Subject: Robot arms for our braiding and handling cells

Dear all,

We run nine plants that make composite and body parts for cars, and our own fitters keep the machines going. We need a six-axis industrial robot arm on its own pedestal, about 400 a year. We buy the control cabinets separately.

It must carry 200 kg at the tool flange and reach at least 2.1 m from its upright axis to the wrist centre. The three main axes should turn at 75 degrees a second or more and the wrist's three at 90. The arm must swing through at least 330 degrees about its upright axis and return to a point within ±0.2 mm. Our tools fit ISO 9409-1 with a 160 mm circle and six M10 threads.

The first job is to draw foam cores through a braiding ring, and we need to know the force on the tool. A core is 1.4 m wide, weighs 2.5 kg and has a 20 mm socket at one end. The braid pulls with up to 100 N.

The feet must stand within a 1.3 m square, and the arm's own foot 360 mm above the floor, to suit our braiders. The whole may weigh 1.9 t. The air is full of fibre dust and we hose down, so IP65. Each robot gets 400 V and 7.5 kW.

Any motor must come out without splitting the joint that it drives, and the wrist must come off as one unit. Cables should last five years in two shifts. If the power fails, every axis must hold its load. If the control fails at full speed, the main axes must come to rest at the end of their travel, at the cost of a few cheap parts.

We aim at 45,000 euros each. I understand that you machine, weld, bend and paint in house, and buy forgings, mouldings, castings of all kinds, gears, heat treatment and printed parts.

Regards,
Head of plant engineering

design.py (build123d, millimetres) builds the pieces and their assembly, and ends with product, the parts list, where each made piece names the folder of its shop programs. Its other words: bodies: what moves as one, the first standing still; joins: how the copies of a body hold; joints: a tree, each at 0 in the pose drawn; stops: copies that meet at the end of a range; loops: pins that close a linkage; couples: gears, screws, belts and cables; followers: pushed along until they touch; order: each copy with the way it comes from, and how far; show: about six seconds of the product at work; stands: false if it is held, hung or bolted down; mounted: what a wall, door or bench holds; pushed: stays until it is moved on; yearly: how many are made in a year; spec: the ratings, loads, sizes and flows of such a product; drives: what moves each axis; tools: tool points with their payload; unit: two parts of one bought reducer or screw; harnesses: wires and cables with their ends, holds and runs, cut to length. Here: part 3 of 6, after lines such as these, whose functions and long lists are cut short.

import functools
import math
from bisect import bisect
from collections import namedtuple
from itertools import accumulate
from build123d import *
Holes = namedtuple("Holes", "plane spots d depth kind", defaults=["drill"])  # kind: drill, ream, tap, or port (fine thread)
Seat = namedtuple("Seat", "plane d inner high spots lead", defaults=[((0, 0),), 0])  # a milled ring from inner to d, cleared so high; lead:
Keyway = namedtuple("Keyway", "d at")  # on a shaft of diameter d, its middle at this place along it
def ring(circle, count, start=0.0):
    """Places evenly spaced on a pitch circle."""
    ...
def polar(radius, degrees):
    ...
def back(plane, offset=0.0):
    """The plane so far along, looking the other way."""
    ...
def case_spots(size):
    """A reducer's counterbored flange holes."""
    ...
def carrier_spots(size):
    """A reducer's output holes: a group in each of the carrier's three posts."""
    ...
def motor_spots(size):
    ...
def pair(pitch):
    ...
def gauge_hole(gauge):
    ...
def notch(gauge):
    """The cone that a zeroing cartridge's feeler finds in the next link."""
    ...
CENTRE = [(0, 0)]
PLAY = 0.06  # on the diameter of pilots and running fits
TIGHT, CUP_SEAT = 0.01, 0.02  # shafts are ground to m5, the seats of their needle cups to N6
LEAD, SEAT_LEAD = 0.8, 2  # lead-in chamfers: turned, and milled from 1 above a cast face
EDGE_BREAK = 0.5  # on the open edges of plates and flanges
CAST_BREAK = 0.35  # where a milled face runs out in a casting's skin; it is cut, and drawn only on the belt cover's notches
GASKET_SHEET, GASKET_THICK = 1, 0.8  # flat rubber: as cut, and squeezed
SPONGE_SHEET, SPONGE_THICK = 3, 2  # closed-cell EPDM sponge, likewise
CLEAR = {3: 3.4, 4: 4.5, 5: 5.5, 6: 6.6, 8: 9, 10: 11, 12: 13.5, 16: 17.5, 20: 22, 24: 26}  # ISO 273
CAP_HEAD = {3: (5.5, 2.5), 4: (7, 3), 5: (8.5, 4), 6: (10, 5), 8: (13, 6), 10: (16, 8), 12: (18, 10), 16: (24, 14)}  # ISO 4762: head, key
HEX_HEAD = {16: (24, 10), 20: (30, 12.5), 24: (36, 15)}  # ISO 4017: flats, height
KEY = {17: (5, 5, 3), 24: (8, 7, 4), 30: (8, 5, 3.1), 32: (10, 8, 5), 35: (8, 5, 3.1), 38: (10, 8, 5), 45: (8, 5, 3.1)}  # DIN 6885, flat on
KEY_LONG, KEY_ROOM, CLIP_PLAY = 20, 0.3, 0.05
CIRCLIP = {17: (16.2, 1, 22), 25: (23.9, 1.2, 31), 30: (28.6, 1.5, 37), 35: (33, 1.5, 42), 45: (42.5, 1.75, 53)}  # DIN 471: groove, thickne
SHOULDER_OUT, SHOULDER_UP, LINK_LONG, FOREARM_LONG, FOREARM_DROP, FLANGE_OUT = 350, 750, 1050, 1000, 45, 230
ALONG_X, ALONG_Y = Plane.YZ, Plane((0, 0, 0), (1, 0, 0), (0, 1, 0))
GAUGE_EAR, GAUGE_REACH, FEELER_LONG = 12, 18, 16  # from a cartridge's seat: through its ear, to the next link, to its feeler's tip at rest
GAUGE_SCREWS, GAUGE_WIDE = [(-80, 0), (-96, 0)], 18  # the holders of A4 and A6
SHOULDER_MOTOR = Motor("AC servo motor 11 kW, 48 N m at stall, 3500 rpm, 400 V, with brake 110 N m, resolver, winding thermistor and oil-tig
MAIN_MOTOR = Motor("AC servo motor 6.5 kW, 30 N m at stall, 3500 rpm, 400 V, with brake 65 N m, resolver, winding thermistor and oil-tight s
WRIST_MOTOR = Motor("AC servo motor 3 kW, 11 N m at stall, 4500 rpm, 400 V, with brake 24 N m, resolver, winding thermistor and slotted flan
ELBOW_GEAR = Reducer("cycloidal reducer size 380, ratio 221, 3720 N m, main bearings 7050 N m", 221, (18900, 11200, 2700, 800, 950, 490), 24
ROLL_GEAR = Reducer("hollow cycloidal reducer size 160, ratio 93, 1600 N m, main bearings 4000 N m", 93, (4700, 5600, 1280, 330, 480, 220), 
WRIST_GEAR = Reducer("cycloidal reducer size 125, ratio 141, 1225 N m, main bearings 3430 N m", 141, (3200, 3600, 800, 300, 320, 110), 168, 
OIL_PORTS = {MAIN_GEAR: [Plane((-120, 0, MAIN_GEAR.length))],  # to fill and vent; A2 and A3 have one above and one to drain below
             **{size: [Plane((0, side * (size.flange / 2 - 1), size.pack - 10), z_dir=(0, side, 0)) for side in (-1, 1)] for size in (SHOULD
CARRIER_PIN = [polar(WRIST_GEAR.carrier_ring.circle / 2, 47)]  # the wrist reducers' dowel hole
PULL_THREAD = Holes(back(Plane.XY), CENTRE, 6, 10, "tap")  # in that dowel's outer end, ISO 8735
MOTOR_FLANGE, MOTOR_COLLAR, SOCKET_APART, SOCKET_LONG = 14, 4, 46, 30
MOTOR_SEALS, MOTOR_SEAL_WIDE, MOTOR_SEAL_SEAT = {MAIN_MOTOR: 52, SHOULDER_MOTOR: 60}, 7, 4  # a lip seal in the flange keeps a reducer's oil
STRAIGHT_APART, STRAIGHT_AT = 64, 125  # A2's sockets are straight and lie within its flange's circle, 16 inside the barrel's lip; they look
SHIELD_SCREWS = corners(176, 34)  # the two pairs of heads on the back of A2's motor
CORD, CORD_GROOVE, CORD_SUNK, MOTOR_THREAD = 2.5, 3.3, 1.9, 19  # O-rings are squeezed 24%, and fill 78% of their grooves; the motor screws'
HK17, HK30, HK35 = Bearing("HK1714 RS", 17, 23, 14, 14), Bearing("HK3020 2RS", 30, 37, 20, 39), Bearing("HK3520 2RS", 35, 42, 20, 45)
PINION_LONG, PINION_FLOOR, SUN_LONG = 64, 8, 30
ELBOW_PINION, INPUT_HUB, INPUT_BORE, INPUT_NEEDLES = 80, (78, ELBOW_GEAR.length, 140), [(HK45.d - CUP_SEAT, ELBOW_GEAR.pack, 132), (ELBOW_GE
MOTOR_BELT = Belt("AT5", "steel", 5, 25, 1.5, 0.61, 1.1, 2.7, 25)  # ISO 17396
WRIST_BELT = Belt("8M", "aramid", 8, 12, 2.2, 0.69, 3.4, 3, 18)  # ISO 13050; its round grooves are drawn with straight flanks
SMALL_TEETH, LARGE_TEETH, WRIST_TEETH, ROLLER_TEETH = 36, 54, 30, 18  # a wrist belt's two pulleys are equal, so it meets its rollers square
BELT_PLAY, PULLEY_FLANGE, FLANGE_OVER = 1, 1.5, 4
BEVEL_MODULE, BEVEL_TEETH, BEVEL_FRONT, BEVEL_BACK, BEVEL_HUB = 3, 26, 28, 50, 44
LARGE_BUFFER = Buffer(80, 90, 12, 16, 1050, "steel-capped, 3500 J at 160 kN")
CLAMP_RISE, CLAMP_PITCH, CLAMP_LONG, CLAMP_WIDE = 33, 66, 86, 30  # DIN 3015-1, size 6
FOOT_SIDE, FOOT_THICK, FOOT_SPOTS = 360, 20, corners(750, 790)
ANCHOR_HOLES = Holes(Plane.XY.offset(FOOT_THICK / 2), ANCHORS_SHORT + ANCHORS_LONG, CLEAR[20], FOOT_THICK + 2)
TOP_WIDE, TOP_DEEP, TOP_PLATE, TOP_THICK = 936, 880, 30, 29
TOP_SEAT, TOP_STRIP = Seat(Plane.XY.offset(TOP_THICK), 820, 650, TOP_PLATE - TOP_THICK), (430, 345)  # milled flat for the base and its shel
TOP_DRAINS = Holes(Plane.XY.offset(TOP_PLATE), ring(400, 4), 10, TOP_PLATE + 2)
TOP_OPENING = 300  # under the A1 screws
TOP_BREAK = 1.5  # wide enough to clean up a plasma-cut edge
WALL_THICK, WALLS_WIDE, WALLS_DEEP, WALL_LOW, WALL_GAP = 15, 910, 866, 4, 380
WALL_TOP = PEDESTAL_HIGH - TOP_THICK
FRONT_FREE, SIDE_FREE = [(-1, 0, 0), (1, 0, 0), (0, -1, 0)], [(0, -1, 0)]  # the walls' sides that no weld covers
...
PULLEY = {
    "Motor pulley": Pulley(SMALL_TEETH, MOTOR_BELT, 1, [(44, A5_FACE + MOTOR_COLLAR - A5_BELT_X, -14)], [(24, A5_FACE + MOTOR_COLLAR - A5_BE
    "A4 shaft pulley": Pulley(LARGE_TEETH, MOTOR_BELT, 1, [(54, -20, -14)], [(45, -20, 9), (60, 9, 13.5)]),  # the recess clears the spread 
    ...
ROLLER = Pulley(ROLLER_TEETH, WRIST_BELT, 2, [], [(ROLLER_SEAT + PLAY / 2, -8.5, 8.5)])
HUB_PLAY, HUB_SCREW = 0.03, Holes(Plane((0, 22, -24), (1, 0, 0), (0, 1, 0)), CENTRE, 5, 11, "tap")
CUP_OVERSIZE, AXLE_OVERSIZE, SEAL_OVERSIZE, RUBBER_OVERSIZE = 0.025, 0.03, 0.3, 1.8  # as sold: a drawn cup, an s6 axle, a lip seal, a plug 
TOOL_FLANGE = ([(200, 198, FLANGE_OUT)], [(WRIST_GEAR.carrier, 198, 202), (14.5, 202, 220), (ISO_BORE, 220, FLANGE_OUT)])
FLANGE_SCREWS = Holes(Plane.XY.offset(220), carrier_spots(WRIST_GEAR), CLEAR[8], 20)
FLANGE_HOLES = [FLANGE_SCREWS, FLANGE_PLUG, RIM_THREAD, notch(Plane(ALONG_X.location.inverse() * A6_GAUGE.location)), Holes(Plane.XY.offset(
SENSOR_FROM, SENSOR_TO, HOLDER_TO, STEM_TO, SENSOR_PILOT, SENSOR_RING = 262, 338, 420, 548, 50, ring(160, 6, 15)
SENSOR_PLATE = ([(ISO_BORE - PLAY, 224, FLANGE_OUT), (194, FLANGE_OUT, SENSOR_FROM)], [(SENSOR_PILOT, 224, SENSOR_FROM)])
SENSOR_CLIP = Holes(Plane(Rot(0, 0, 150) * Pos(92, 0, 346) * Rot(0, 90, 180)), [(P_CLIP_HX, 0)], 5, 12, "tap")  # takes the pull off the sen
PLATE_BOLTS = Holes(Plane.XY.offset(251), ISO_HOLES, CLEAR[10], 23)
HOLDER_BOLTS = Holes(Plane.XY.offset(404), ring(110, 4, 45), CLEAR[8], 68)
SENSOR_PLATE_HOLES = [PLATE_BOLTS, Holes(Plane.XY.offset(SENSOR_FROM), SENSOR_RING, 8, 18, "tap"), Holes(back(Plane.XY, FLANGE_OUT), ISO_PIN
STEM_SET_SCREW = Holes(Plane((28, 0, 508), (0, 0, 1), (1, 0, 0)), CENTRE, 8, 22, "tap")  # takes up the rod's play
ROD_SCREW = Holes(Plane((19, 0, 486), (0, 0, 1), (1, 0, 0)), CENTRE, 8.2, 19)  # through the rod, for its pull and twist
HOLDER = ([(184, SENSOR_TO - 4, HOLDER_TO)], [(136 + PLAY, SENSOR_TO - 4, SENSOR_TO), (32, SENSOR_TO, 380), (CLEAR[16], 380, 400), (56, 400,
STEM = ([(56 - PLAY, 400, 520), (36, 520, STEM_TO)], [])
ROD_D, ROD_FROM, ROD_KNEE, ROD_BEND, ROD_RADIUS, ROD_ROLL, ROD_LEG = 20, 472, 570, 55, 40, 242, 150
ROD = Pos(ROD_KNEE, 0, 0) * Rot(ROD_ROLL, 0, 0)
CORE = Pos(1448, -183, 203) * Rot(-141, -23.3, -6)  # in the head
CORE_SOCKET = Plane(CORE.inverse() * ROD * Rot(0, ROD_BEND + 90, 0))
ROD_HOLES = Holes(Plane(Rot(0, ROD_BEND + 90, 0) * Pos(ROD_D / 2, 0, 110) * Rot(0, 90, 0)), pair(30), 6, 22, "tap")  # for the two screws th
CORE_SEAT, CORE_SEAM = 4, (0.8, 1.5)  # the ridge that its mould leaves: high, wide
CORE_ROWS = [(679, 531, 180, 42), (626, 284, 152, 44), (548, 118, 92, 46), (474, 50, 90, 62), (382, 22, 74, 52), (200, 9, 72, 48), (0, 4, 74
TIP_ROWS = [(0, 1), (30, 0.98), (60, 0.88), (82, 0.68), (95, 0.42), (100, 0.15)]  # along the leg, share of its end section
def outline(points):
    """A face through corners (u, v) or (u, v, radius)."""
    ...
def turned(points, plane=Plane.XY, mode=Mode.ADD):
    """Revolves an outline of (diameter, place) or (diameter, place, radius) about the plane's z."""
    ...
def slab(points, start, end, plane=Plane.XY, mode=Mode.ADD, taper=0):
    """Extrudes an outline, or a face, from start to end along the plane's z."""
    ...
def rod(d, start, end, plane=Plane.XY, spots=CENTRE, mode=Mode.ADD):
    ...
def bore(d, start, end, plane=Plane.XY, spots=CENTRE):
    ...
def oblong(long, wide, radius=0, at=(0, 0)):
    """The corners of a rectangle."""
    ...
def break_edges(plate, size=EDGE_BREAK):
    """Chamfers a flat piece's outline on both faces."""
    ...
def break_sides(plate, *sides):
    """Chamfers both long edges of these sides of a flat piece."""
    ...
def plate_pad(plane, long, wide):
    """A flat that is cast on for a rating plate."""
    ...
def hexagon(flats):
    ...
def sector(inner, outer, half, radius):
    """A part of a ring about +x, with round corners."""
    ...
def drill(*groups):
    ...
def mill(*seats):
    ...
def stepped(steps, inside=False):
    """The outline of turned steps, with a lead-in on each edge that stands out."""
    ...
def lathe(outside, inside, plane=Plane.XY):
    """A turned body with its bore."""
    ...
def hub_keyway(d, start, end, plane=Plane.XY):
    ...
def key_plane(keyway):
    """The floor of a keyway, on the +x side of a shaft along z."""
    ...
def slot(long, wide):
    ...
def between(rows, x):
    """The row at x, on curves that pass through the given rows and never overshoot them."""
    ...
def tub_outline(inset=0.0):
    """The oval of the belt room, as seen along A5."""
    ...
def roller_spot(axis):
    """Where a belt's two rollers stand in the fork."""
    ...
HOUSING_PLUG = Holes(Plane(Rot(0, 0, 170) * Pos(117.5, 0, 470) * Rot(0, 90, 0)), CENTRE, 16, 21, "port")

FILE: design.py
A4_NOTCH = notch(Plane(ALONG_X.location.inverse() * Pos(FOREARM_LONG, 0, 0) * A4_GAUGE.location))
HOUSING_HOLES = [HOUSING_PLUG, A4_NOTCH, Holes(back(Plane.XY, ARM_FRONT), GUIDE_PINS, 8.2, 17), Holes(back(Plane.XY, ARM_FRONT), HOUSING_RING, CLEAR[8], 17), Holes(Plane.XY.offset(608), case_spots(ROLL_GEAR), 8, 19, "tap")]


def make_wrist_housing():
    """The banded tube; it holds the A4 reducer and the wrist inputs."""
    with BuildPart() as housing:
        pilot, start, band = *HOUSING_OUTLINE[0], HOUSING_OUTLINE[-1][0]
        outside = [(pilot - 2 * LEAD, start), (pilot, start + LEAD), *HOUSING_OUTLINE[1:-1], (band, 608 - LEAD), (band - 2 * LEAD, 608)]
        turned([*outside, (ROLL_GEAR.body + 2 * LEAD, 608), (ROLL_GEAR.body, 608 - LEAD), (ROLL_GEAR.body, 556), *HOUSING_HOLLOW, HOUSING_BORE[-1][::2], *stepped(HOUSING_BORE, True)[-3::-1]])
        chamfer(housing.edges().filter_by(GeomType.CIRCLE).filter_by(lambda edge: math.isclose(2 * edge.radius, HOUSING_OUTLINE[2][0])), EDGE_BREAK)
        plate_pad(*HOUSING_PAD)
        drill(*HOUSING_HOLES)
    return housing.part


COVER_SEAT, COVER_WALL, COVER_CROWN, COVER_TAIL = 160, 6, -200, 164  # the top falls from the crown toward the neck
COVER_NOTCHES = [tuple(Vector(x, y) + 4 * Vector(x - min(max(x, TUB_REAR + TUB_CORNER), 0), y).normalized())[:2] for x, y in COVER_SCREWS]  # the screws' seats are open to the side, and hold no water
COVER_SEATS = [Seat(Plane.XY.offset(COVER_SEAT), 18, 0, 22, COVER_NOTCHES)]
COVER_HOLES = Holes(Plane.XY.offset(COVER_SEAT), COVER_SCREWS, CLEAR[5], 7)


@functools.cache
def cover_dome(inset=0, wall=0, radius=8):
    """The belt cover's outside, or the room under it."""
    with BuildPart() as dome:
        slab(tub_outline(inset), RIM_Y + GASKET_THICK - 2 - wall, COVER_TOP + 2, taper=3)
        slab([(100, 140), (100, COVER_TOP - wall), (COVER_CROWN, COVER_TOP - wall, 400), (TUB_REAR - 2, COVER_TAIL - wall), (TUB_REAR - 2, 140)], -100, 100, Plane.XZ, Mode.INTERSECT)
        fillet(dome.edges().filter_by(lambda edge: edge.bounding_box().min.Z > RIM_Y), radius)
    return dome.part


def notched_cover():
    """The milled cover, and the edges where its notches run out in the dome."""
    with BuildPart() as cover:
        add(cover_dome())
        add(cover_dome(TUB_WALL, COVER_WALL, 3), mode=Mode.SUBTRACT)
        split(bisect_by=Plane.XY.offset(RIM_Y + GASKET_THICK))
        mill(*COVER_SEATS)
    return cover.part, cover.edges(Select.NEW)


def make_belt_cover():
    notched, edges = notched_cover()
    with BuildPart() as cover:
        add(notched.fillet(CAST_BREAK, edges))  # a ball mill breaks them; drawn as a round
        drill(COVER_HOLES)
    return cover.part


# ================================================================ the workpiece
def core_sections():
    """The planes across the braiding core from one end to the other, each with chord and thickness."""
    rows = [(-x, *rest) for x, *rest in CORE_ROWS] + CORE_ROWS[-2::-1]
    run = [0, *accumulate(math.dist(a[:2], b[:2]) for a, b in zip(rows, rows[1:]))]
    path = Edge.make_spline([Vector(x, 0, z) for x, z, *_ in rows])
    table = [(s / run[-1], *row[2:]) for s, row in zip(run, rows)]
    return [(Plane(path @ t, (0, 1, 0), path % t), *between(table, t)[1:]) for t in (k / 36 for k in range(37))]


def make_braiding_core():
    with BuildPart() as core:
        for plane, chord, thick in core_sections():
            with BuildSketch(plane):
                Ellipse(chord / 2, thick / 2)
                Rectangle(chord + 2 * CORE_SEAM[0], CORE_SEAM[1])
        loft()
        bore(ROD_D + 0.25, 0, ROD_LEG, CORE_SOCKET)
        for d, start in ((CLEAR[6], -1), (CAP_HEAD[6][0] + 1, CORE_SEAT)):
            bore(d, start, 20, Plane(CORE.inverse() * ROD * ROD_HOLES.plane.location), ROD_HOLES.spots)
    return core.part


def make_core_tip():
    plane, chord, thick = core_sections()[-1]
    with BuildPart() as tip:
        for along, share in TIP_ROWS:
            with BuildSketch(plane.offset(along)):
                Ellipse(share * chord / 2, share * thick / 2)
        loft()
    return tip.part


# ================================================================ pedestal, drum, boxes and plates
def foot_blank():
    with BuildPart() as blank:
        slab(oblong(FOOT_SIDE, FOOT_SIDE, 4), -FOOT_THICK / 2, FOOT_THICK / 2)
    return blank.part


def make_foot_plate():
    with BuildPart() as plate:
        add(foot_blank())
        break_edges(plate)
        drill(ANCHOR_HOLES)
    return plate.part


def front_blank():
    wide, gap = WALLS_WIDE / 2, WALL_GAP / 2
    with BuildPart() as blank:
        slab([(-wide, FOOT_THICK), (-gap, FOOT_THICK, 2), (-gap, WALL_LOW), (gap, WALL_LOW), (gap, FOOT_THICK, 2), (wide, FOOT_THICK), (wide, WALL_TOP), (-wide, WALL_TOP)], -WALL_THICK / 2, WALL_THICK / 2)
    return blank.part


def make_front_wall():
    with BuildPart() as wall:
        add(front_blank())
        break_sides(wall, *FRONT_FREE)
    return wall.part


EARTH_HOLE = Holes(Plane.XY.offset(WALL_THICK / 2), [(-EARTH_BOLT[0], EARTH_BOLT[1])], 16, WALL_THICK + 4, "tap")


def side_blank():
    with BuildPart() as blank:
        slab(oblong(WALLS_DEEP - 2 * WALL_THICK, WALL_TOP - FOOT_THICK, at=(0, (WALL_TOP + FOOT_THICK) / 2)), -WALL_THICK / 2, WALL_THICK / 2)
    return blank.part


def make_side_wall():
    with BuildPart() as wall:
        add(side_blank())
        break_sides(wall, *SIDE_FREE)
        drill(EARTH_HOLE)
    return wall.part


def top_blank():
    with BuildPart() as blank:
        slab(oblong(TOP_WIDE, TOP_DEEP, 6), 0, TOP_PLATE)
        bore(TOP_OPENING, 0, TOP_PLATE)
    return blank.part


def make_top_plate():
    with BuildPart() as plate:
        add(top_blank())
        break_edges(plate, TOP_BREAK)
        mill(TOP_SEAT)
        slab(oblong(TOP_STRIP[0], 200, at=(0, TOP_STRIP[1] + 100)), 0, TOP_SEAT.high, TOP_SEAT.plane, Mode.SUBTRACT)
        drill(TOP_DRAINS, *TOP_HOLES)
    return plate.part


def drum_line(out=0.0):
    """The drum's inside, or a line so far outside it: mouth, shoulder and lower edge."""
    cos, sin = polar(1, DRUM_SLOPE)
    return [(DRUM_MOUTH, DRUM_TOP + out), (DRUM_HIGH + 2 * out * (1 - sin) / cos, DRUM_TOP + out, DRUM_BEND + out), (DRUM_LOW + 2 * out / cos, BASE_RIM)]


def make_drum():
    with BuildPart() as drum:
        turned(drum_line() + drum_line(DRUM_THICK)[::-1])
        for plane in (ALONG_X, Plane.XY.offset(BASE_RIM)):
            split(bisect_by=plane.offset(DRUM_SEAM / 2))
        for plane in DRUM_SCREWS[:4]:
            bore(DRUM_HOLE, -DRUM_THICK - 2, 1, plane)
    return drum.part


@functools.cache
def box_casting():
    with BuildPart() as box:
        slab(oblong(BOX_WIDE, BOX_LONG, 14), -2, BOX_HIGH + 2, taper=1)
        slab(oblong(150, 16, 4, (0, BOX_LONG / 2 - 2)), -2, 106, taper=1)
        with BuildPart(mode=Mode.PRIVATE) as room:
            slab(oblong(BOX_WIDE - 2 * BOX_WALL - 4, BOX_LONG - 2 * BOX_WALL - 4, 8), -BOX_HIGH - 2, -BOX_FLOOR, back(Plane.XY), taper=1)
            fillet(room.edges().group_by(Axis.Z)[0], 3)
            for spot in LID_SCREWS:
                turned([(0, 0), (24, 0), (18, BOX_HIGH + 4), (0, BOX_HIGH + 4)], Plane((*spot, 0)), Mode.SUBTRACT)
        add(room.part, mode=Mode.SUBTRACT)
    return box.part


BOX_HOLES = [Holes(Plane.XY.offset(BOX_HIGH), LID_SCREWS, 5, 14, "tap"), Holes(back(Plane.XY), BOX_FIXING, CLEAR[6], 12), Holes(back(ALONG_Y, -BOX_LONG / 2), [(0, BOX_ENTRY)], ENTRY_D, 12)]
POWER_HOLES = [Holes(BOX_FACE, POWER_SCREWS, 4, 14, "tap"), Holes(back(Plane.XY), [EARTH_STUD], 6, 13, "tap")]
DATA_HOLES = [Holes(BOX_FACE, CENTRE, DATA_WINDOW, 15), Holes(BOX_FACE, DATA_SCREWS, 4, 14, "tap"), Holes(back(Plane((0, BOARD.origin.Y, 0))), BOARD_HOLES, 3, 12, "tap")]


@functools.cache
def box_milled():
    with BuildPart() as box:
        add(box_casting())
        for plane in (Plane.XY, back(BOX_RIM), back(BOX_FACE)):
            split(bisect_by=plane)
        rod(LID_STOP, 0, SPONGE_THICK, BOX_RIM, LID_SCREWS)
    return box.part


def make_motor_box():
    with BuildPart() as box:
        add(box_milled())
        slab(oblong(*POWER_WINDOW), -15, 1, BOX_FACE, Mode.SUBTRACT)
        drill(*BOX_HOLES, *POWER_HOLES)
    return box.part


def make_data_box():
    with BuildPart() as box:
        add(box_milled())
        drill(*BOX_HOLES, *DATA_HOLES)
    return box.part


def make_hatch():
    with BuildPart() as hatch:
        rod(HATCH_D, 0, HATCH_THICK)
        bore(CLEAR[6], 0, HATCH_THICK, spots=HATCH_SCREWS)
    return hatch.part


def make_box_lid():
    with BuildPart() as lid:
        slab(oblong(BOX_WIDE - 4, BOX_LONG - 4, 12), 0, LID_THICK)
        bore(CLEAR[5], 0, LID_THICK, spots=LID_SCREWS)
    return lid.part


def make_box_gasket():
    with BuildPart() as gasket:
        slab(oblong(BOX_WIDE - 4, BOX_LONG - 4, 12), 0, SPONGE_SHEET)
        slab(oblong(BOX_WIDE - 18, BOX_LONG - 18, 38), 0, SPONGE_SHEET, mode=Mode.SUBTRACT)
        bore(LID_STOP + 0.5, 0, SPONGE_SHEET, spots=LID_SCREWS)
    return gasket.part


def make_box_pad():
    """Shuts the holes in a box's floor."""
    with BuildPart() as pad:
        slab(oblong(BOX_WIDE - 2, BOX_LONG - 2, 13), 0, GASKET_SHEET)
        bore(CLEAR[6], 0, GASKET_SHEET, spots=BOX_FIXING)
    return pad.part


def make_cover_gasket():
    with BuildPart() as gasket:
        slab(tub_outline(0.5), 0, GASKET_SHEET)
        slab(tub_outline(TUB_WALL), 0, GASKET_SHEET, mode=Mode.SUBTRACT)
        bore(CLEAR[5], 0, GASKET_SHEET, spots=COVER_SCREWS)
    return gasket.part


def make_resolver_board():
    with BuildPart() as board:
        slab(oblong(BOARD_WIDE, BOARD_LONG), 0, BOARD_THICK)
        bore(3.2, 0, BOARD_THICK, spots=BOARD_HOLES)
        bore(3, 0, BOARD_THICK, spots=[(x + peg, 4.6 - BOARD_LONG / 2) for x in RESOLVER_PLUGS for peg, _ in pair(4.7)])  # the pegs of Micro-Fit 43045 headers
    return board.part


def plate_blank(under=0):
    with BuildPart() as blank:
        half = [(PLATE_WIDE / 2, -PLATE_UP, 6), (PLATE_WIDE / 2, PLATE_DOWN, PLATE_CORNER)]
        slab(half + [(-x, y, radius) for x, y, radius in half[::-1]], 0, PLATE_THICK)
        for d, spot in PLATE_BORES:
            bore(d - under, 0, PLATE_THICK, spots=[spot])
    return blank.part


def make_motor_plate():
    with BuildPart() as plate:
        add(plate_blank())
        break_edges(plate)
        mill(PLATE_SEAT)
        drill(*PLATE_HOLES, PLATE_DOWELS)
    return plate.part


def make_pressure_ring():
    with BuildPart() as plate:
        add(make_ring(*PRESSURE_RING))
        bore(A5_CARRIER.d, 0, PRESSURE_RING[2], spots=A5_CARRIER.spots)
    return plate.part


GAUGE_HOLES = [gauge_hole(Plane.XY), Holes(Plane.XY, GAUGE_SCREWS, CLEAR[5], GAUGE_EAR + 1)]


def make_gauge_holder():
    with BuildPart() as holder:
        reach = GAUGE_SCREWS[-1][0]
        slab(slot(GAUGE_WIDE - reach, GAUGE_WIDE), -GAUGE_EAR, 0, Plane((reach / 2, 0, 0)))
        drill(*GAUGE_HOLES)
    return holder.part


# ================================================================ A1's trailing stop
def make_stop_ring():
    with BuildPart() as plate:
        rod(TRAIL_RING, 0, TRAIL_THICK)
        slab(oblong(30, SHOE_THICK, at=(TRAIL_RING / 2 - 15, SHOE_THICK / 2 - TRAIL_HALF)), 0, TRAIL_THICK)
        bore(TRAIL_BORE + 0.6, 0, TRAIL_THICK)
    return plate.part


def make_stop_shoe():
    with BuildPart() as shoe:
        long = TRAIL_RADIUS - TRAIL_RING / 2
        rod(LARGE_BUFFER.d, 0, SHOE_THICK)
        slab(oblong(long, LARGE_BUFFER.d, at=(-long / 2, 0)), 0, SHOE_THICK)
        drill(SHOE_HOLE)
    return shoe.part


def make_stop_cap():
    with BuildPart() as cap:
        rod(LARGE_BUFFER.d, 0, SHOE_THICK)
        drill(SHOE_HOLE)
    return cap.part


def dog_flank(out):
    """Half the width of the dog's tooth, so far from A1: there it lies flat on the buffer."""
    cos, sin = polar(1, DOG_LEAD)
    return (out * sin - TRAIL_HALF) / cos


def dog_blank(stock=0):
    with BuildPart() as blank:
        tooth = dog_flank(DOG_RADIUS + DOG_THICK / 2) + 2
        half = [(tooth, DOG_TIP), (tooth, DOG_SEAT - stock), (DOG_LONG / 2, DOG_SEAT - stock), (DOG_LONG / 2, DOG_TOP + stock)]
        slab(half + [(-y, z) for y, z in half[::-1]], -DOG_THICK / 2, DOG_THICK / 2 + DOG_HEEL)
    return blank.part


DOG_FLAT = ALONG_X.offset(DOG_RADIUS)  # the tooth's middle, seen from outside
DOG_DRILLING = DOG_HOLES._replace(plane=Plane(DOG_FLAT.location.inverse() * DOG_HOLES.plane.location))


def make_stop_dog():
    with BuildPart() as dog:
        add(dog_blank())
        for side in (1, -1):
            flank = [(side * dog_flank(DOG_RADIUS + out), -out) for out in (-DOG_THICK, DOG_THICK)]
            slab([*flank, (flank[1][0], DOG_THICK)], DOG_TIP, DOG_SEAT, ALONG_Y, Mode.SUBTRACT)
        ends = dog.faces().sort_by(Axis.Z)[-1].edges().sort_by(Axis.X)
        chamfer([ends[0], ends[-1]], DOG_CHAMFER)
        slab(oblong(DOG_LONG, DOG_HEEL, at=(0, -(DOG_THICK + DOG_HEEL) / 2)), DOG_TIP, DOG_TOP - HEEL_HIGH, ALONG_Y, Mode.SUBTRACT)
        rod(2 * HEEL_RADIUS, DOG_TIP, DOG_TOP, ALONG_Y, [(0, DOG_RADIUS)], Mode.INTERSECT)
        drill(DOG_DRILLING)
    return dog.part


def tray_blank(lip):
    """The cable tray in the flat, with lips of this length."""
    (inner, tail, outer), (near, far) = TRAY_RADII, TRAY_LIP
    with BuildPart() as blank:
        slab(sector(inner, outer, TRAY_HALF, 5), 0, TRAY_THICK)
        slab(sector(inner, tail, TRAY_TAIL, 5), 0, TRAY_THICK)
        for side in (1, -1):
            slab(oblong(far - near, 2 * lip, at=((near + far) / 2, 0)), 0, TRAY_THICK, Plane(Rot(0, 0, side * TRAY_HALF)))
        bore(CLEAR[6], 0, TRAY_THICK, spots=TRAY_SCREWS)
    return blank.part


def make_cable_tray():
    near, far = TRAY_LIP
    with BuildPart() as lip:
        root, knee = Plane.XZ.offset(-LIP_FLAT).location * outline(oblong(far - near, TRAY_THICK, at=((near + far) / 2, TRAY_THICK / 2))), Axis((0, LIP_FLAT, -LIP_RADIUS), (-1, 0, 0))
        revolve(root, knee, LIP_ANGLE)
        extrude(root.rotate(knee, LIP_ANGLE), LIP_LONG, dir=(0, *polar(1, -LIP_ANGLE)))
    with BuildPart() as tray:
        add(Rot(0, 0, TRAY_HALF) * lip.part)
        mirror(about=Plane.XZ)
        add(tray_blank(LIP_FLAT))
    return tray.part


# ================================================================ turned pieces
SPACER_HOLES = [Holes(back(Plane.XY), SPACER_RING, CLEAR[8], 16), Holes(Plane.XY.offset(SPACER_LONG), motor_spots(WRIST_MOTOR), 8, 21, "tap")]
TRUNNION_HOLES = Holes(Plane.XY.offset(111), TRUNNION_RING, CLEAR[6], 7)
CAP_HOLES = Holes(back(Plane.XY, -160), CAP_RING, CLEAR[6], 10)
CARTRIDGE_HOLES = Holes(Plane.XY.offset(118), CARTRIDGE_RING, CLEAR[6], 10)
INPUT_HOLES = Holes(back(Plane.XY, INPUT_CARTRIDGE[0][0][1]), INPUT_RING, CLEAR[5], 10)
STEM_HOLES = [Holes(back(Plane.XY, STEM[0][0][1]), CENTRE, 16, 30, "tap"), Holes(Plane.XY.offset(STEM_TO), CENTRE, ROD_D + 0.25, STEM_TO - ROD_FROM), STEM_SET_SCREW,
              ROD_SCREW, Holes(back(ROD_SCREW.plane, -47), CENTRE, 8, 22, "tap")]
ROD_SCREW_SEAT = Seat(ROD_SCREW.plane, CAP_HEAD[8][0] + 2, 0, 10)
ROD_CROSS_HOLE = Holes(Plane(ROD.inverse() * ALONG_X.location * ROD_SCREW.plane.offset(-9).location), CENTRE, ROD_SCREW.d, ROD_D + 2)
SHAFT_END = Holes(back(Plane.XY, SHAFT["A3 shaft"].outside[0][1]), CENTRE, 12, 28, "tap")


def counterbores(holes, top):
    """The seats of the cap screws in these holes."""
    thread = next(m for m, d in CLEAR.items() if d == holes.d)
    return Seat(holes.plane, CAP_HEAD[thread][0] + 2, 0, top - holes.plane.origin.Z, holes.spots)


def make_turned(steps, holes, seats=()):
    with BuildPart() as piece:
        lathe(*steps)
        mill(*seats)
        drill(*holes)
    return piece.part


def make_motor_spacer():
    with BuildPart() as spacer:
        lathe(*SPACER)
        slab(outline(oblong(200, 200)).make_holes([outline(oblong(WRIST_MOTOR.flange, WRIST_MOTOR.flange)).outer_wire()]), SPACER[0][2][2] - 2, SPACER_LONG, mode=Mode.SUBTRACT)
        drill(*SPACER_HOLES)
    return spacer.part


def make_trunnion():
    return make_turned(TRUNNION, [TRUNNION_HOLES])


def make_gear_cap():
    return make_turned(GEAR_CAP, [CAP_HOLES])


def make_bearing_cartridge():
    return make_turned(CARTRIDGE, [CARTRIDGE_HOLES])


def make_input_cartridge():
    with BuildPart() as cartridge:
        lathe(*INPUT_CARTRIDGE)
        turned(oblong(4 * CORD_SUNK, CORD_GROOVE, at=(INPUT_PILOT, INPUT_CORD)), mode=Mode.SUBTRACT)
        drill(INPUT_HOLES)
    return cartridge.part


def make_gauge_post():
    return make_turned((POST, []), [POST_NOTCH])


def make_balancer_pin():
    return make_turned(PIVOT, [PIVOT_HOLES])


def make_tool_flange():
    return make_turned(TOOL_FLANGE, FLANGE_HOLES, [counterbores(FLANGE_SCREWS, FLANGE_OUT)])

def make_sensor_plate():
    return make_turned(SENSOR_PLATE, SENSOR_PLATE_HOLES, [counterbores(PLATE_BOLTS, SENSOR_FROM)])


def make_core_holder():
    return make_turned(HOLDER, [HOLDER_BOLTS, SENSOR_CLIP], [counterbores(HOLDER_BOLTS, HOLDER_TO)])


def make_stem():
    return make_turned(STEM, STEM_HOLES, [ROD_SCREW_SEAT])


def make_core_rod():
    with BuildPart() as bar:
        with BuildLine(Plane.XZ):
            FilletPolyline((ROD_FROM - ROD_KNEE, 0), (0, 0), polar(ROD_LEG, -ROD_BEND), radius=ROD_RADIUS)
        with BuildSketch(ALONG_X.offset(ROD_FROM - ROD_KNEE)):
            Circle(ROD_D / 2)
        sweep()
        chamfer(bar.faces().filter_by(GeomType.PLANE).edges(), LEAD)
        drill(ROD_HOLES, ROD_CROSS_HOLE)
    return bar.part


def spline_steps(size):
    """The teeth's tips and the hob's run-out behind them, at the shaft's end that lies at the wrist's joint."""
    way, pitch = math.copysign(1, size.outside[0][1] - SPLINE_AT), size.spline.teeth * SPLINE_MODULE
    end, middle, shoulder = (SPLINE_AT + way * along for along in accumulate((SPLINE_GAP, size.spline.long, SPLINE_NECK)))
    return (pitch + 2 * SPLINE_MODULE, *sorted((end, middle))), (pitch - 3 * SPLINE_MODULE, *sorted((middle, shoulder)))


def shaft_steps(size):
    """A shaft's outside and bore, with their fits."""
    outside = [(d + TIGHT * (d in JOURNALS), *span) for d, *span in size.outside]
    if size.spline:
        tips, neck = spline_steps(size)
        (first, _, end), (last, start, _) = outside[0], outside[-1]
        outside = [tips, neck, (first, neck[2], end), *outside[1:]] if tips[1] > SPLINE_AT else [*outside[:-1], (last, start, neck[1]), neck, tips]
    return outside, [(d - CUP_SEAT * (d in (HK17.d, HK30.d)), *span) for d, *span in size.bore]


def spline_outline(teeth, low, high, backlash=0.0):
    """Involute teeth of 20 degrees, from so many modules under the pitch circle to so many over it."""
    pitch, pressure = teeth * SPLINE_MODULE / 2, math.radians(20)

    def half(radius):
        angle = math.acos(min(1, pitch * math.cos(pressure) / radius))
        return math.degrees((math.pi * SPLINE_MODULE / 4 - backlash / 2) / pitch + math.tan(pressure) - pressure - math.tan(angle) + angle)

    radii = [pitch + share * SPLINE_MODULE for share in (-low, 0, high)]
    return [polar(radius, 360 * k / teeth + side * half(radius)) for k in range(teeth) for side in (-1, 1) for radius in radii[::-side]]


def sleeve_steps(size):
    reach = SPLINE_GAP + size.long + SPLINE_NECK - SLEEVE_PLAY
    return [(size.sleeve, -reach, reach)], [((size.teeth - 2) * SPLINE_MODULE, -reach, reach)]


def sleeve_teeth(size):
    return spline_outline(size.teeth, 1.1, 1.25)


def make_spline_sleeve(axis):
    with BuildPart() as sleeve:
        outside, inside = sleeve_steps(SPLINES[axis])
        lathe(outside, inside)
        slab(sleeve_teeth(SPLINES[axis]), *inside[0][1:], mode=Mode.SUBTRACT)
    return sleeve.part


def make_shaft(name):
    """One of the drive shafts, along z."""
    size = SHAFT[name]
    with BuildPart() as shaft:
        lathe(*shaft_steps(size))
        for seat, at in size.circlips:
            groove, thick, _ = CIRCLIP[seat]
            turned(oblong(8, thick + 2 * CLIP_PLAY, at=(groove + 4, at + thick / 2)), mode=Mode.SUBTRACT)
        if size.waist:
            (d, start, end), outside = size.waist, max(size.outside)[0]
            turned([(outside, start - LEAD), (outside - 2 * LEAD, start), (d, start), (d, end), (outside - 2 * LEAD, end), (outside, end + LEAD)], mode=Mode.SUBTRACT)
        for keyway in size.keyways:
            slab(slot(KEY_LONG, KEY[keyway.d][0]), 0, 10, key_plane(keyway), Mode.SUBTRACT)
        if size.spline:
            d, start, end = spline_steps(size)[0]
            with BuildPart(mode=Mode.SUBTRACT):
                rod(d + 2, start, end)
                slab(spline_outline(size.spline.teeth, 1.25, 1.1, PLAY), start, end, mode=Mode.SUBTRACT)
        if name == "A3 shaft":
            drill(SHAFT_END)
    return shaft.part


# ================================================================ bought: cycloidal reducers, their teeth undrawn and their discs at rest
OUTPUT_WEB, DISCS_END, CARRIER_END, PLANETS = 0.3, 0.58, 0.74, (0.77, 0.88)  # shares of the gear pack's length
RING_PINS, ECCENTRIC, CRANKS = 40, 1.2, (60, 180, 300)


def crank_spots(size):
    return [polar(0.31 * size.carrier, angle) for angle in CRANKS]


def case_face(size):
    """The face of a reducer's case that shuts its oil room: under the motor, or behind the flange."""
    return size.length if size.mouth else size.flange_to


def case_threads(size):
    """For the motor and for the oil plugs."""
    motor_holes = [Holes(Plane.XY.offset(size.length), motor_spots(size.motor), size.motor.thread, MOTOR_THREAD, "tap")] if size.motor else []
    return motor_holes + [Holes(port, CENTRE, 16, 14, "port") for port in OIL_PORTS.get(size, [])]


def cord_groove(ring_bore, middle):
    turned(oblong(2 * CORD_GROOVE, CORD_SUNK, at=(ring_bore + CORD, middle)), mode=Mode.SUBTRACT)


def posts(size, start, end, room=0.0, mode=Mode.ADD):
    for angle in CRANKS:
        slab(sector(0.27 * size.carrier - room, 0.45 * size.carrier + room, 26 + room, 5), start, end, Plane.XY.rotated((0, 0, angle + 60)), mode)


@functools.cache
def make_reducer_case(size):
    thread = size.case_ring.thread
    rear = [(size.pilot - PLAY, size.flange_to, size.length)]
    front = [(size.body, 8, size.flange_from)] * (size.flange_from > 8)
    wall = [(size.mouth, size.pack, size.length)] * bool(size.mouth)
    if size is ELBOW_GEAR:
        rear, wall = [*rear, INPUT_HUB], INPUT_BORE
    with BuildPart() as case:
        lathe(front + [(size.flange, size.flange_from, size.flange_to)] + rear, [(size.bore, 8, size.pack)] + wall)
        rod(size.bore / 36, OUTPUT_WEB * size.pack, DISCS_END * size.pack, spots=ring(size.bore, RING_PINS, 4.5))
        bore(CLEAR[thread], size.flange_from, size.flange_to, spots=case_spots(size))
        bore(CAP_HEAD[thread][0] + 1, size.flange_from - 1, size.flange_to - size.grip, spots=case_spots(size))
        for holes in case_threads(size):
            bore(holes.d, -holes.depth, 2, holes.plane, holes.spots)
        for port in OIL_PORTS.get(size, []):
            bore(12, -(size.flange - size.bore) / 2, 0, port)
        if size.case_seal:
            cord_groove(size.case_seal, case_face(size) - CORD_SUNK / 2)
    return case.part


@functools.cache
def make_reducer_carrier(size):
    seat, pack, thread = size.carrier - 10, size.pack, size.carrier_ring.thread
    with BuildPart() as carrier:
        lathe([(size.carrier - PLAY, 0, 0.2 * pack), (seat, 0.2 * pack, OUTPUT_WEB * pack)], [(size.centre, 0, OUTPUT_WEB * pack)])
        posts(size, OUTPUT_WEB * pack, DISCS_END * pack)
        lathe([(seat, DISCS_END * pack, 0.68 * pack), (size.carrier, 0.68 * pack, CARRIER_END * pack)], [(size.centre, DISCS_END * pack, CARRIER_END * pack)])
        bore(0.15 * size.carrier, 0.14 * pack, pack, spots=crank_spots(size))
        cord_groove(size.output_seal, CORD_SUNK / 2)
        if size is ROLL_GEAR:
            bore(CLEAR[thread], 0, pack, spots=carrier_spots(size))
        else:
            bore(thread, 0, 2.2 * thread, spots=carrier_spots(size))
        if size is WRIST_GEAR:
            bore(10.02, 0, 12, spots=CARRIER_PIN)
    return carrier.part


@functools.cache
def make_reducer_crank(size):
    """A crankshaft in its bearings, with the planet wheel that the pinion drives."""
    with BuildPart() as crank:
        rod(0.15 * size.carrier, 0.14 * size.pack, PLANETS[0] * size.pack)
        rod(0.62 * size.carrier - size.pinion - 1, *(share * size.pack for share in PLANETS))
    return crank.part


@functools.cache
def make_reducer_disc(size):
    pin, half = size.bore / 36, (DISCS_END - OUTPUT_WEB) * size.pack / 4 - 0.5
    d = size.bore - pin - 2 * ECCENTRIC - 0.6
    with BuildPart() as disc:
        rod(d, -half, half, spots=[(0, ECCENTRIC)])
        bore(2.2 * pin, -half, half, Plane((0, ECCENTRIC, 0)), ring(d + 1.3 * pin, RING_PINS - 1))
        posts(size, -half, half, 2, Mode.SUBTRACT)
        bore(0.15 * size.carrier, -half, half, spots=crank_spots(size))
        bore(size.centre, -half, half)
    return disc.part


@functools.cache
def make_main_bearing(size):
    """An angular contact bearing between a reducer's case and its carrier."""
    return make_ring(size.carrier - 10 + PLAY, size.bore, 0.1 * size.pack)


@functools.cache
def make_pinion(size):
    with BuildPart() as pinion:
        if size.mouth:
            shaft, long = (size.motor.shaft, PINION_LONG) if size.motor else (MAIN_MOTOR.shaft, ELBOW_PINION)
            lathe([(size.pinion, 0, long)], [(CLEAR[12], 0, PINION_FLOOR), (shaft, PINION_FLOOR, long)])
            hub_keyway(shaft, PINION_FLOOR, long)
        else:
            shaft = 45 if size is ROLL_GEAR else 17
            lathe([(size.pinion, 0, SUN_LONG)], [(shaft, 0, SUN_LONG)])
            hub_keyway(shaft, 0, SUN_LONG)
    return pinion.part


# ================================================================ bought: servo motors; z runs from the flange back
def motor_places(size):
    """Where stator and brake begin and end, and where the two bearings begin."""
    stator = (round(0.12 * size.long), round(0.22 * size.long) + size.stack)
    return stator, (stator[1] + 2, size.long - 14), (2 + MOTOR_SEAL_SEAT * (size in MOTOR_SEALS), size.long - 12)


def socket_mouth(size, side):
    """The power (-1) or resolver (1) socket; its plug comes out along z."""
    if size is SHOULDER_MOTOR:
        return Plane((side * STRAIGHT_APART / 2, -size.body / 2 - size.socket, STRAIGHT_AT), (1, 0, 0), (0, -1, 0))
    return back(Plane((side * SOCKET_APART / 2, -size.body / 2 - size.socket, size.long - 16 - SOCKET_LONG)))


def square(side, corner):
    """A square with cut corners."""
    a, b = side / 2, side / 2 - corner
    return [(a, -b), (a, b), (b, a), (-b, a), (-a, b), (-a, -b), (-b, -a), (b, -a)]


@functools.cache
def make_motor_housing(size):
    stator, brake, bearings = motor_places(size)
    with BuildPart() as housing:
        slab(square(size.flange, 0.08 * size.flange), 0, MOTOR_FLANGE)
        for side, start, end in ((size.body, MOTOR_FLANGE, stator[0] + 8), (size.body - 4, stator[0] + 8, stator[1]), (size.body, stator[1], size.long)):
            slab(square(side, 0.16 * side), start, end)
        for d, start, end in ((2.1 * size.thread, MOTOR_FLANGE, size.long), (CLEAR[size.thread], 0, MOTOR_FLANGE)):
            if size is WRIST_MOTOR:
                for spot in motor_spots(size):
                    slab(slot(d + 2 * BELT_TAKE_UP, d), start, end, Plane((*spot, 0)), Mode.SUBTRACT)
            else:
                bore(d, start, end, spots=motor_spots(size))
        lathe([(size.pilot - PLAY, -MOTOR_COLLAR + 0.5, 2)], [])
        turned([(0, size.long), (size.cap, size.long), (size.cap - 6, size.long + size.cap_long, 6), (0, size.long + size.cap_long)])
        rod(9, size.long, size.long + size.cap_long + 2, spots=ring(size.cap - 26, 4, 45))
        if size is SHOULDER_MOTOR:
            rod(13, size.long, size.long + 5, spots=SHIELD_SCREWS)
            for spot in SHIELD_SCREWS:
                slab(hexagon(6), size.long + 1, size.long + 5, Plane((*spot, 0)), Mode.SUBTRACT)
        for side, d in ((-1, size.plug + 3), (1, 22)):
            mouth = socket_mouth(size, side)
            rod(d, -SOCKET_LONG, 0, mouth)
            if size is SHOULDER_MOTOR:
                slab(oblong(d + 10, d + 10, 4), -SOCKET_LONG, 2 - size.socket, mouth)
            else:
                slab(oblong(26, size.socket + 14, 5, (0, 5 - size.socket / 2)), -SOCKET_LONG - 13, 12 - SOCKET_LONG, mouth)
        bore(size.stator, stator[0], brake[1])
        bore(2 * size.shaft, bearings[0], size.long + size.cap_long - 5)
        bore(size.shaft + 6.4, -MOTOR_COLLAR, bearings[0])
        if size in MOTOR_SEALS:
            bore(MOTOR_SEALS[size], -MOTOR_COLLAR, MOTOR_SEAL_SEAT)
    return housing.part


@functools.cache
def make_motor_stator(size):
    (start, end), _, _ = motor_places(size)
    with BuildPart() as stator:
        rod(size.stator, (start + end - size.stack) / 2, (start + end + size.stack) / 2)
        rod(size.stator - 8, start, end)
        bore(size.rotor + 1.6, start, end)
    return stator.part


@functools.cache
def make_motor_rotor(size):
    (start, end), _, bearings = motor_places(size)
    wide, high, sunk = KEY[size.shaft]
    with BuildPart() as rotor:
        lathe([(size.shaft, -size.shaft_long, -MOTOR_COLLAR), (size.shaft + 6, -MOTOR_COLLAR, bearings[0] + 10), (size.shaft + 12, bearings[0] + 10, bearings[1]),
               (size.shaft + 6, bearings[1], size.long), (17, size.long, size.long + size.cap_long - 8)], [])
        rod(size.rotor, (start + end - size.stack) / 2, (start + end + size.stack) / 2)
        slab(slot(size.shaft_long - 12, wide), 0, high, key_plane(Keyway(size.shaft, -size.shaft_long / 2 - 2)))
        bore(size.thread, -size.shaft_long, 28 - size.shaft_long)
    return rotor.part


def make_motor_brake(size):
    _, (start, end), _ = motor_places(size)
    with BuildPart() as brake:
        lathe([(size.stator - 20, start, start + 8), (size.stator, start + 8, end)], [(size.shaft + 12.5, start, end)])
    return brake.part


def make_motor_resolver(size):
    with BuildPart() as resolver:
        lathe([(2 * size.shaft, size.long + 3, size.long + size.cap_long - 5)], [(17.6, size.long + 3, size.long + size.cap_long - 5)])
    return resolver.part


# ================================================================ bought: drive parts
@functools.cache
def make_ring(inside, outside, wide):
    with BuildPart() as piece:
        rod(outside, 0, wide)
        bore(inside, 0, wide)
    return piece.part


def raceway(size, out=0.0):
    """The inner ring's outside, with the groove that the balls run in."""
    land, ball, middle = size.bore + 0.32 * (size.d - size.bore) + out, (size.d - size.bore) / 10, size.wide / 2
    return [(land, 0), (land, middle - ball), (land - 1.6 * ball, middle, ball), (land, middle + ball), (land, size.wide)]


def make_inner_ring(size):
    with BuildPart() as inner:
        turned([(size.bore, 0), *raceway(size), (size.bore, size.wide)])
    return inner.part


def make_outer_ring(size):
    """With balls, cage and seals as one"""
    with BuildPart() as outer:
        turned([(size.d, 0), *raceway(size, PLAY), (size.d, size.wide)])
    return outer.part


def balancer_eye():
    """With its bearing's outer ring, rollers and seals as one"""
    rod(BALANCER_EYE, -EYE_WIDE / 2, EYE_WIDE / 2)
    turned([(0, 0), *raceway(B22207, PLAY), (0, B22207.wide)], Plane.XY.offset(-B22207.wide / 2), Mode.SUBTRACT)


def make_balancer_barrel():
    """Along x from its eye. Oil on the rod's side presses on the nitrogen in two accumulators; their insides and the oil's way are undrawn"""
    (d, start, _), (pipe, above), (middle, high, _) = BALANCER_TUBE[0][0], OIL_PIPE, MANIFOLD.origin
    with BuildPart() as barrel:
        lathe(*BALANCER_TUBE, ALONG_X)
        slab(oblong(start, 0.75 * d, at=(start / 2, 0)), -EYE_WIDE / 2, EYE_WIDE / 2)
        balancer_eye()
        for at, wide, top in ((middle, MANIFOLD_SIZE, high + MANIFOLD_SIZE / 2), (BORE_TO, 2 * pipe, above + pipe)):
            slab([(at - wide / 2, BALANCER_BORE / 2 + 1), (at + wide / 2, BALANCER_BORE / 2 + 1), (at + wide / 2, top, 4), (at - wide / 2, top, 4)], -wide / 2, wide / 2)
        rod(pipe, middle, BORE_TO, ALONG_X, [(above, 0)])
        for plane in (MANIFOLD, back(MANIFOLD)):
            turned(ACCUMULATOR, plane)
        lathe([(14, MANIFOLD_SIZE / 2, 32), (40, 32, 54)], [], Plane((middle, high, 0)))  # pressure gauge
    return barrel.part


def make_balancer_rod():
    """Along -x from its eye."""
    end = BORE_FROM - BALANCER_SHUT
    with BuildPart() as piston:
        lathe([(BALANCER_BORE - PLAY, end, end + PISTON_LONG), (BALANCER_ROD, end + PISTON_LONG, -B22207.d / 2)], [], ALONG_X)
        balancer_eye()
    return piston.part


def make_needle_bearing(size):
    return make_ring(size.bore + PLAY, size.d + CUP_OVERSIZE, size.wide)


def make_lip_seal(shaft, d, wide):
    with BuildPart() as seal:
        turned([(d, 0), (d, wide), (d - 4, wide), (d - 4, 1.5), (shaft + 6, 1.5), (shaft + 4, wide - 1), (0.992 * shaft - 0.6, wide - 1.5), (shaft + 2, 0)])
    return seal.part


def make_o_ring(d):
    with BuildPart() as cord:
        Torus((d + CORD) / 2, CORD / 2)
    return cord.part


def make_circlip(d):
    groove, thick, outside = CIRCLIP[d]
    with BuildPart() as clip:
        add(make_ring(groove, outside, thick))
        slab(oblong(outside, 3, at=(-outside / 2, 0)), 0, thick, mode=Mode.SUBTRACT)
    return clip.part


@functools.cache
def make_key(d):
    with BuildPart() as key:
        slab(slot(KEY_LONG, KEY[d][0]), 0, KEY[d][1])
    return key.part


def make_coupling(d, first, second):
    """A rigid clamp coupling; each end is (bore, length); its own clamp screws are undrawn"""
    with BuildPart() as coupling:
        lathe([(d, -first[1], second[1])], [(first[0], -first[1], 0), (second[0], 0, second[1])] if first[0] != second[0] else [(first[0], -first[1], second[1])])
        hub_keyway(second[0], -first[1] * (first[0] == second[0]), second[1])
        slab(oblong(d, 1.5, at=(-d / 2, 0)), -first[1], second[1], mode=Mode.SUBTRACT)
    return coupling.part


@functools.cache
def make_mitre_gear():
    """A bevel gear; its pitch cone's apex is the origin. Its spiral teeth are drawn straight"""
    cone = BEVEL_MODULE * BEVEL_TEETH / math.sqrt(2)
    base, inner = cone * math.cos(math.radians(20)), 0.75

    def on_cone(share, height):
        return 2 * share * (cone + height) / math.sqrt(2), share * (cone - height) / math.sqrt(2)

    def flank(height):
        pressure = math.acos(base / (cone + height))
        half = (math.pi * BEVEL_MODULE / 4 + 0.06) / cone + math.tan(pressure) - pressure - (math.tan(math.radians(20)) - math.radians(20))
        return (cone + height) * math.cos(half) - cone, (cone + height) * math.sin(half)

    side = [flank(k * BEVEL_MODULE) for k in (-1.05, -0.5, 0, 0.6, 1.25)]
    other, root = [(u, -v) for u, v in side], -1.25 * BEVEL_MODULE
    with BuildPart() as gap:
        for share in (inner - 0.1, 1.05):
            with BuildSketch(Plane(Vector(1, 0, 1).normalized() * share * cone, (1, 0, -1), (1, 0, 1))):
                with BuildLine():
                    for points in (side, other):
                        Spline([(share * u, share * v) for u, v in points])
                    Polyline([(share * u, share * v) for u, v in (side[0], (root, side[0][1]), (root, other[0][1]), other[0])])
                    Line([(share * u, share * v) for u, v in (side[-1], other[-1])])
                make_face()
        loft(ruled=True)
    with BuildPart() as gear:
        heel = on_cone(1, -2.5 * BEVEL_MODULE)
        turned([(30, BEVEL_FRONT), (on_cone(inner, BEVEL_MODULE)[0] + 0.6, BEVEL_FRONT), on_cone(1, BEVEL_MODULE), heel, (BEVEL_HUB, heel[1]), (BEVEL_HUB - 5, BEVEL_BACK), (30, BEVEL_BACK)])
        with PolarLocations(0, BEVEL_TEETH):
            add(gap.part, mode=Mode.SUBTRACT)
        hub_keyway(30, BEVEL_FRONT, BEVEL_BACK)
    return gear.part


def pulley_d(teeth, belt=MOTOR_BELT):
    return round(teeth * belt.pitch / math.pi - 2 * belt.cord_line, 2)


def toothed_wheel(size):
    """Rim, flanges, hubs and bore of a timing belt's wheel."""
    belt = size.belt
    radius, edge = pulley_d(size.teeth, belt) / 2, belt.wide / 2 + BELT_PLAY
    with BuildSketch(mode=Mode.PRIVATE) as rim:
        Circle(radius)
        half = [(radius - belt.deep, belt.floor / 2), (radius, belt.floor / 2 + belt.deep * math.tan(math.radians(belt.flank)))]
        with PolarLocations(0, size.teeth):
            Polygon(*((u, -v) for u, v in half), *half[::-1], align=None, mode=Mode.SUBTRACT)
    slab(rim.face(), -edge, edge)
    for side in (-1, 1)[:size.flanges]:
        rod(2 * radius + FLANGE_OVER, side * edge, side * (edge + PULLEY_FLANGE))
    for hub in size.hubs:
        lathe([hub], [])
    hollow = stepped([(d + HUB_PLAY, *span) for d, *span in size.bore], True)
    turned([(0, hollow[0][1]), *hollow, (0, hollow[-1][1])], mode=Mode.SUBTRACT)


@functools.cache
def make_pulley(name):
    with BuildPart() as pulley:
        toothed_wheel(PULLEY[name])
        hub_keyway(*min(PULLEY[name].bore))
        if name == "Motor pulley":
            bore(HUB_SCREW.d, -HUB_SCREW.depth, 1, HUB_SCREW.plane)
    return pulley.part


def make_motor_belt():
    """The belt's back round the large pulley at the origin and the small one on +y; teeth undrawn"""
    lean = math.degrees(math.asin((pulley_d(LARGE_TEETH) - pulley_d(SMALL_TEETH)) / 2 / MOTOR_APART))
    with BuildPart() as belt:
        with BuildSketch():
            for out, mode in ((MOTOR_BELT.back, Mode.ADD), (0, Mode.SUBTRACT)):
                large, small = (pulley_d(teeth) / 2 + out for teeth in (LARGE_TEETH, SMALL_TEETH))
                (a, b), (c, d) = polar(large, lean), polar(small, lean)
                with BuildLine():
                    ThreePointArc((-a, b), (0, -large), (a, b))
                    ThreePointArc((c, d + MOTOR_APART), (0, MOTOR_APART + small), (-c, d + MOTOR_APART))
                    for side in (-1, 1):
                        Line((side * a, b), (side * c, d + MOTOR_APART))
                make_face(mode=mode)
        extrude(amount=MOTOR_BELT.wide / 2, both=True)
    return belt.part


def make_wrist_belt(axis):
    """From a pulley on A4, a quarter turn that brings its teeth to the rollers, round them, and a quarter turn to a pulley on A5; teeth undrawn"""
    x, y, (roller_x, roller_y), high = BELT_X[axis], BELT_Y[axis], roller_spot(axis), (pulley_d(WRIST_TEETH, WRIST_BELT) + WRIST_BELT.back) / 2
    twist = [(k / 8, *polar(1, 90 * k / 8)) for k in range(9)]

    def cut(at, across, along):
        return Plane(at, across, along).location * outline(oblong(WRIST_BELT.wide, WRIST_BELT.back))

    with BuildPart() as belt:
        revolve(cut((x, 0, high), (1, 0, 0), (0, 1, 0)), Axis.X, 90)
        loft([cut((x, t * roller_y, high), (cos, 0, sin), (0, 1, 0)) for t, cos, sin in twist])
        revolve(cut((roller_x, y, high), (0, 0, 1), (1, 0, 0)), Axis((roller_x, roller_y, 0), (0, 0, 1)), 90)
        loft([cut(((1 - t) * roller_x, y, high), (0, -sin, cos), (1, 0, 0)) for t, cos, sin in twist])
        revolve(cut((0, y, high), (0, 1, 0), (1, 0, 0)), Axis.Y, 90)
        mirror(about=Plane.XY)
    return belt.part


def make_roller_hub():
    with BuildPart() as hub:
        lathe(ROLLER_HUB, [])
        bore(AXLE_D + PLAY, ROLLER_HUB[0][1], ROLLER_HUB[-1][2], spots=[(ROLLER_THROW, 0)])
        bore(5, -12, 1, ROLLER_SCREW)
    return hub.part


@functools.cache
def make_guide_roller():
    with BuildPart() as roller:
        toothed_wheel(ROLLER)
    return roller.part


# ================================================================ bought: fasteners and fittings
@functools.cache
def make_cap_screw(d, long):
    head, key = CAP_HEAD[d]
    with BuildPart() as screw:
        turned([(0, -long), (d, -long), (d, 0), (head, 0), (head, 0.9 * d), (head - 0.2 * d, d), (0, d)])
        slab(hexagon(key), 0.45 * d, d, mode=Mode.SUBTRACT)
    return screw.part


def make_drum_sleeve():
    with BuildPart() as sleeve:
        turned(DRUM_SLEEVE)
    return sleeve.part


@functools.cache
def make_button_screw():
    with BuildPart() as screw:
        turned([(0, -16), (6, -16), (6, 0), (10.5, 0), (10.5, 3.3, 2.8), (0, 3.3)])
        slab(hexagon(4), 1.2, 3.3, mode=Mode.SUBTRACT)
    return screw.part


@functools.cache
def make_set_screw(d, long):
    with BuildPart() as screw:
        turned([(0, -long), (d - 1.2, -long), (d, 0.6 - long), (d, 0), (0, 0)])
        slab(hexagon(d / 2), -0.6 * d, 0, mode=Mode.SUBTRACT)
    return screw.part


@functools.cache
def make_hex_bolt(d, long):
    flats, high = HEX_HEAD[d]
    with BuildPart() as bolt:
        slab(hexagon(flats), 0, high)
        turned([(0, 0), (1.2 * flats, 0), (1.2 * flats, 0.8 * high), (0.95 * flats, high), (0, high)], mode=Mode.INTERSECT)
        rod(d, -long, 0)
    return bolt.part


@functools.cache
def make_anchor_nut():
    with BuildPart() as nut:
        slab(hexagon(30), 0, 18)
        turned([(20, 0), (29, 0), (36, 2), (36, 16), (29, 18), (20, 18)], mode=Mode.INTERSECT)
    return nut.part


@functools.cache
def make_pin(d, long):
    with BuildPart() as pin:
        lathe([(d, 0, long)], [])
    return pin.part


def make_pull_dowel():
    with BuildPart() as pin:
        add(make_pin(10, 32))
        drill(PULL_THREAD)
    return pin.part


def make_diamond_pin():
    with BuildPart() as pin:
        add(make_pin(16, 35))
        for side in (-1, 1):
            slab([(side * 5, 0), (0, 11), (side * 12, 11), (side * 12, -11), (0, -11)], 18, 35, mode=Mode.SUBTRACT)
    return pin.part


@functools.cache
def make_screw_plug(d):
    """Its thread seals by a taper of 1 to 16, which is undrawn"""
    with BuildPart() as plug:
        lathe([(d, -10, 0)], [])
        slab(hexagon(d / 2), -5, 0, mode=Mode.SUBTRACT)
    return plug.part


@functools.cache
def make_buffer(size):
    with BuildPart() as buffer:
        turned([(0, -size.stud), (size.thread, -size.stud), (size.thread, 0), (size.d, 0), (size.d - 2, size.high, 3), (0, size.high)])
    return buffer.part


def make_trailing_buffer():
    with BuildPart() as buffer:
        add(make_buffer(LARGE_BUFFER))
        rod(LARGE_BUFFER.thread, LARGE_BUFFER.high, LARGE_BUFFER.high + LARGE_BUFFER.stud)
    return buffer.part


@functools.cache
def make_zeroing_cartridge():
    """Its feeler is at rest; the gauge, screwed on in place of the cap, pushes it 6 further."""
    with BuildPart() as cartridge:
        turned([(0, -FEELER_LONG), (3, 1.5 - FEELER_LONG), (3, -8), (8, -8), (8, 0), (13, 0), (13, 17, 2), (0, 17)])
        slab(hexagon(14), 0, 6)
    return cartridge.part


def make_port_cap(d, rim):
    with BuildPart() as cap:
        turned([(0, 0), (d - 8, 0), (d - 8, -12), (d - 2, -12), (d + RUBBER_OVERSIZE, -9), (d + RUBBER_OVERSIZE, 0), (rim, 0), (rim - 2, 5, 3), (0, 5)])
    return cap.part


def make_grommet(name):
    with BuildPart() as grommet:
        rod(ENTRY_D + RUBBER_OVERSIZE, 0, GROMMET_LONG)
        for d, spot in GROMMETS[name]:
            bore(d, 0, GROMMET_LONG, spots=[spot])
    return grommet.part


@functools.cache
def make_conduit_clamp(d):
    """Both halves and their insert as one"""
    with BuildPart() as clamp:
        slab(oblong(CLAMP_LONG, CLAMP_WIDE, 4), 0, 2 * CLAMP_RISE)
        bore(d, -CLAMP_WIDE, CLAMP_WIDE, Plane.XZ, [(0, CLAMP_RISE)])
        bore(CLEAR[6], 0, 2 * CLAMP_RISE, spots=pair(CLAMP_PITCH))
    return clamp.part
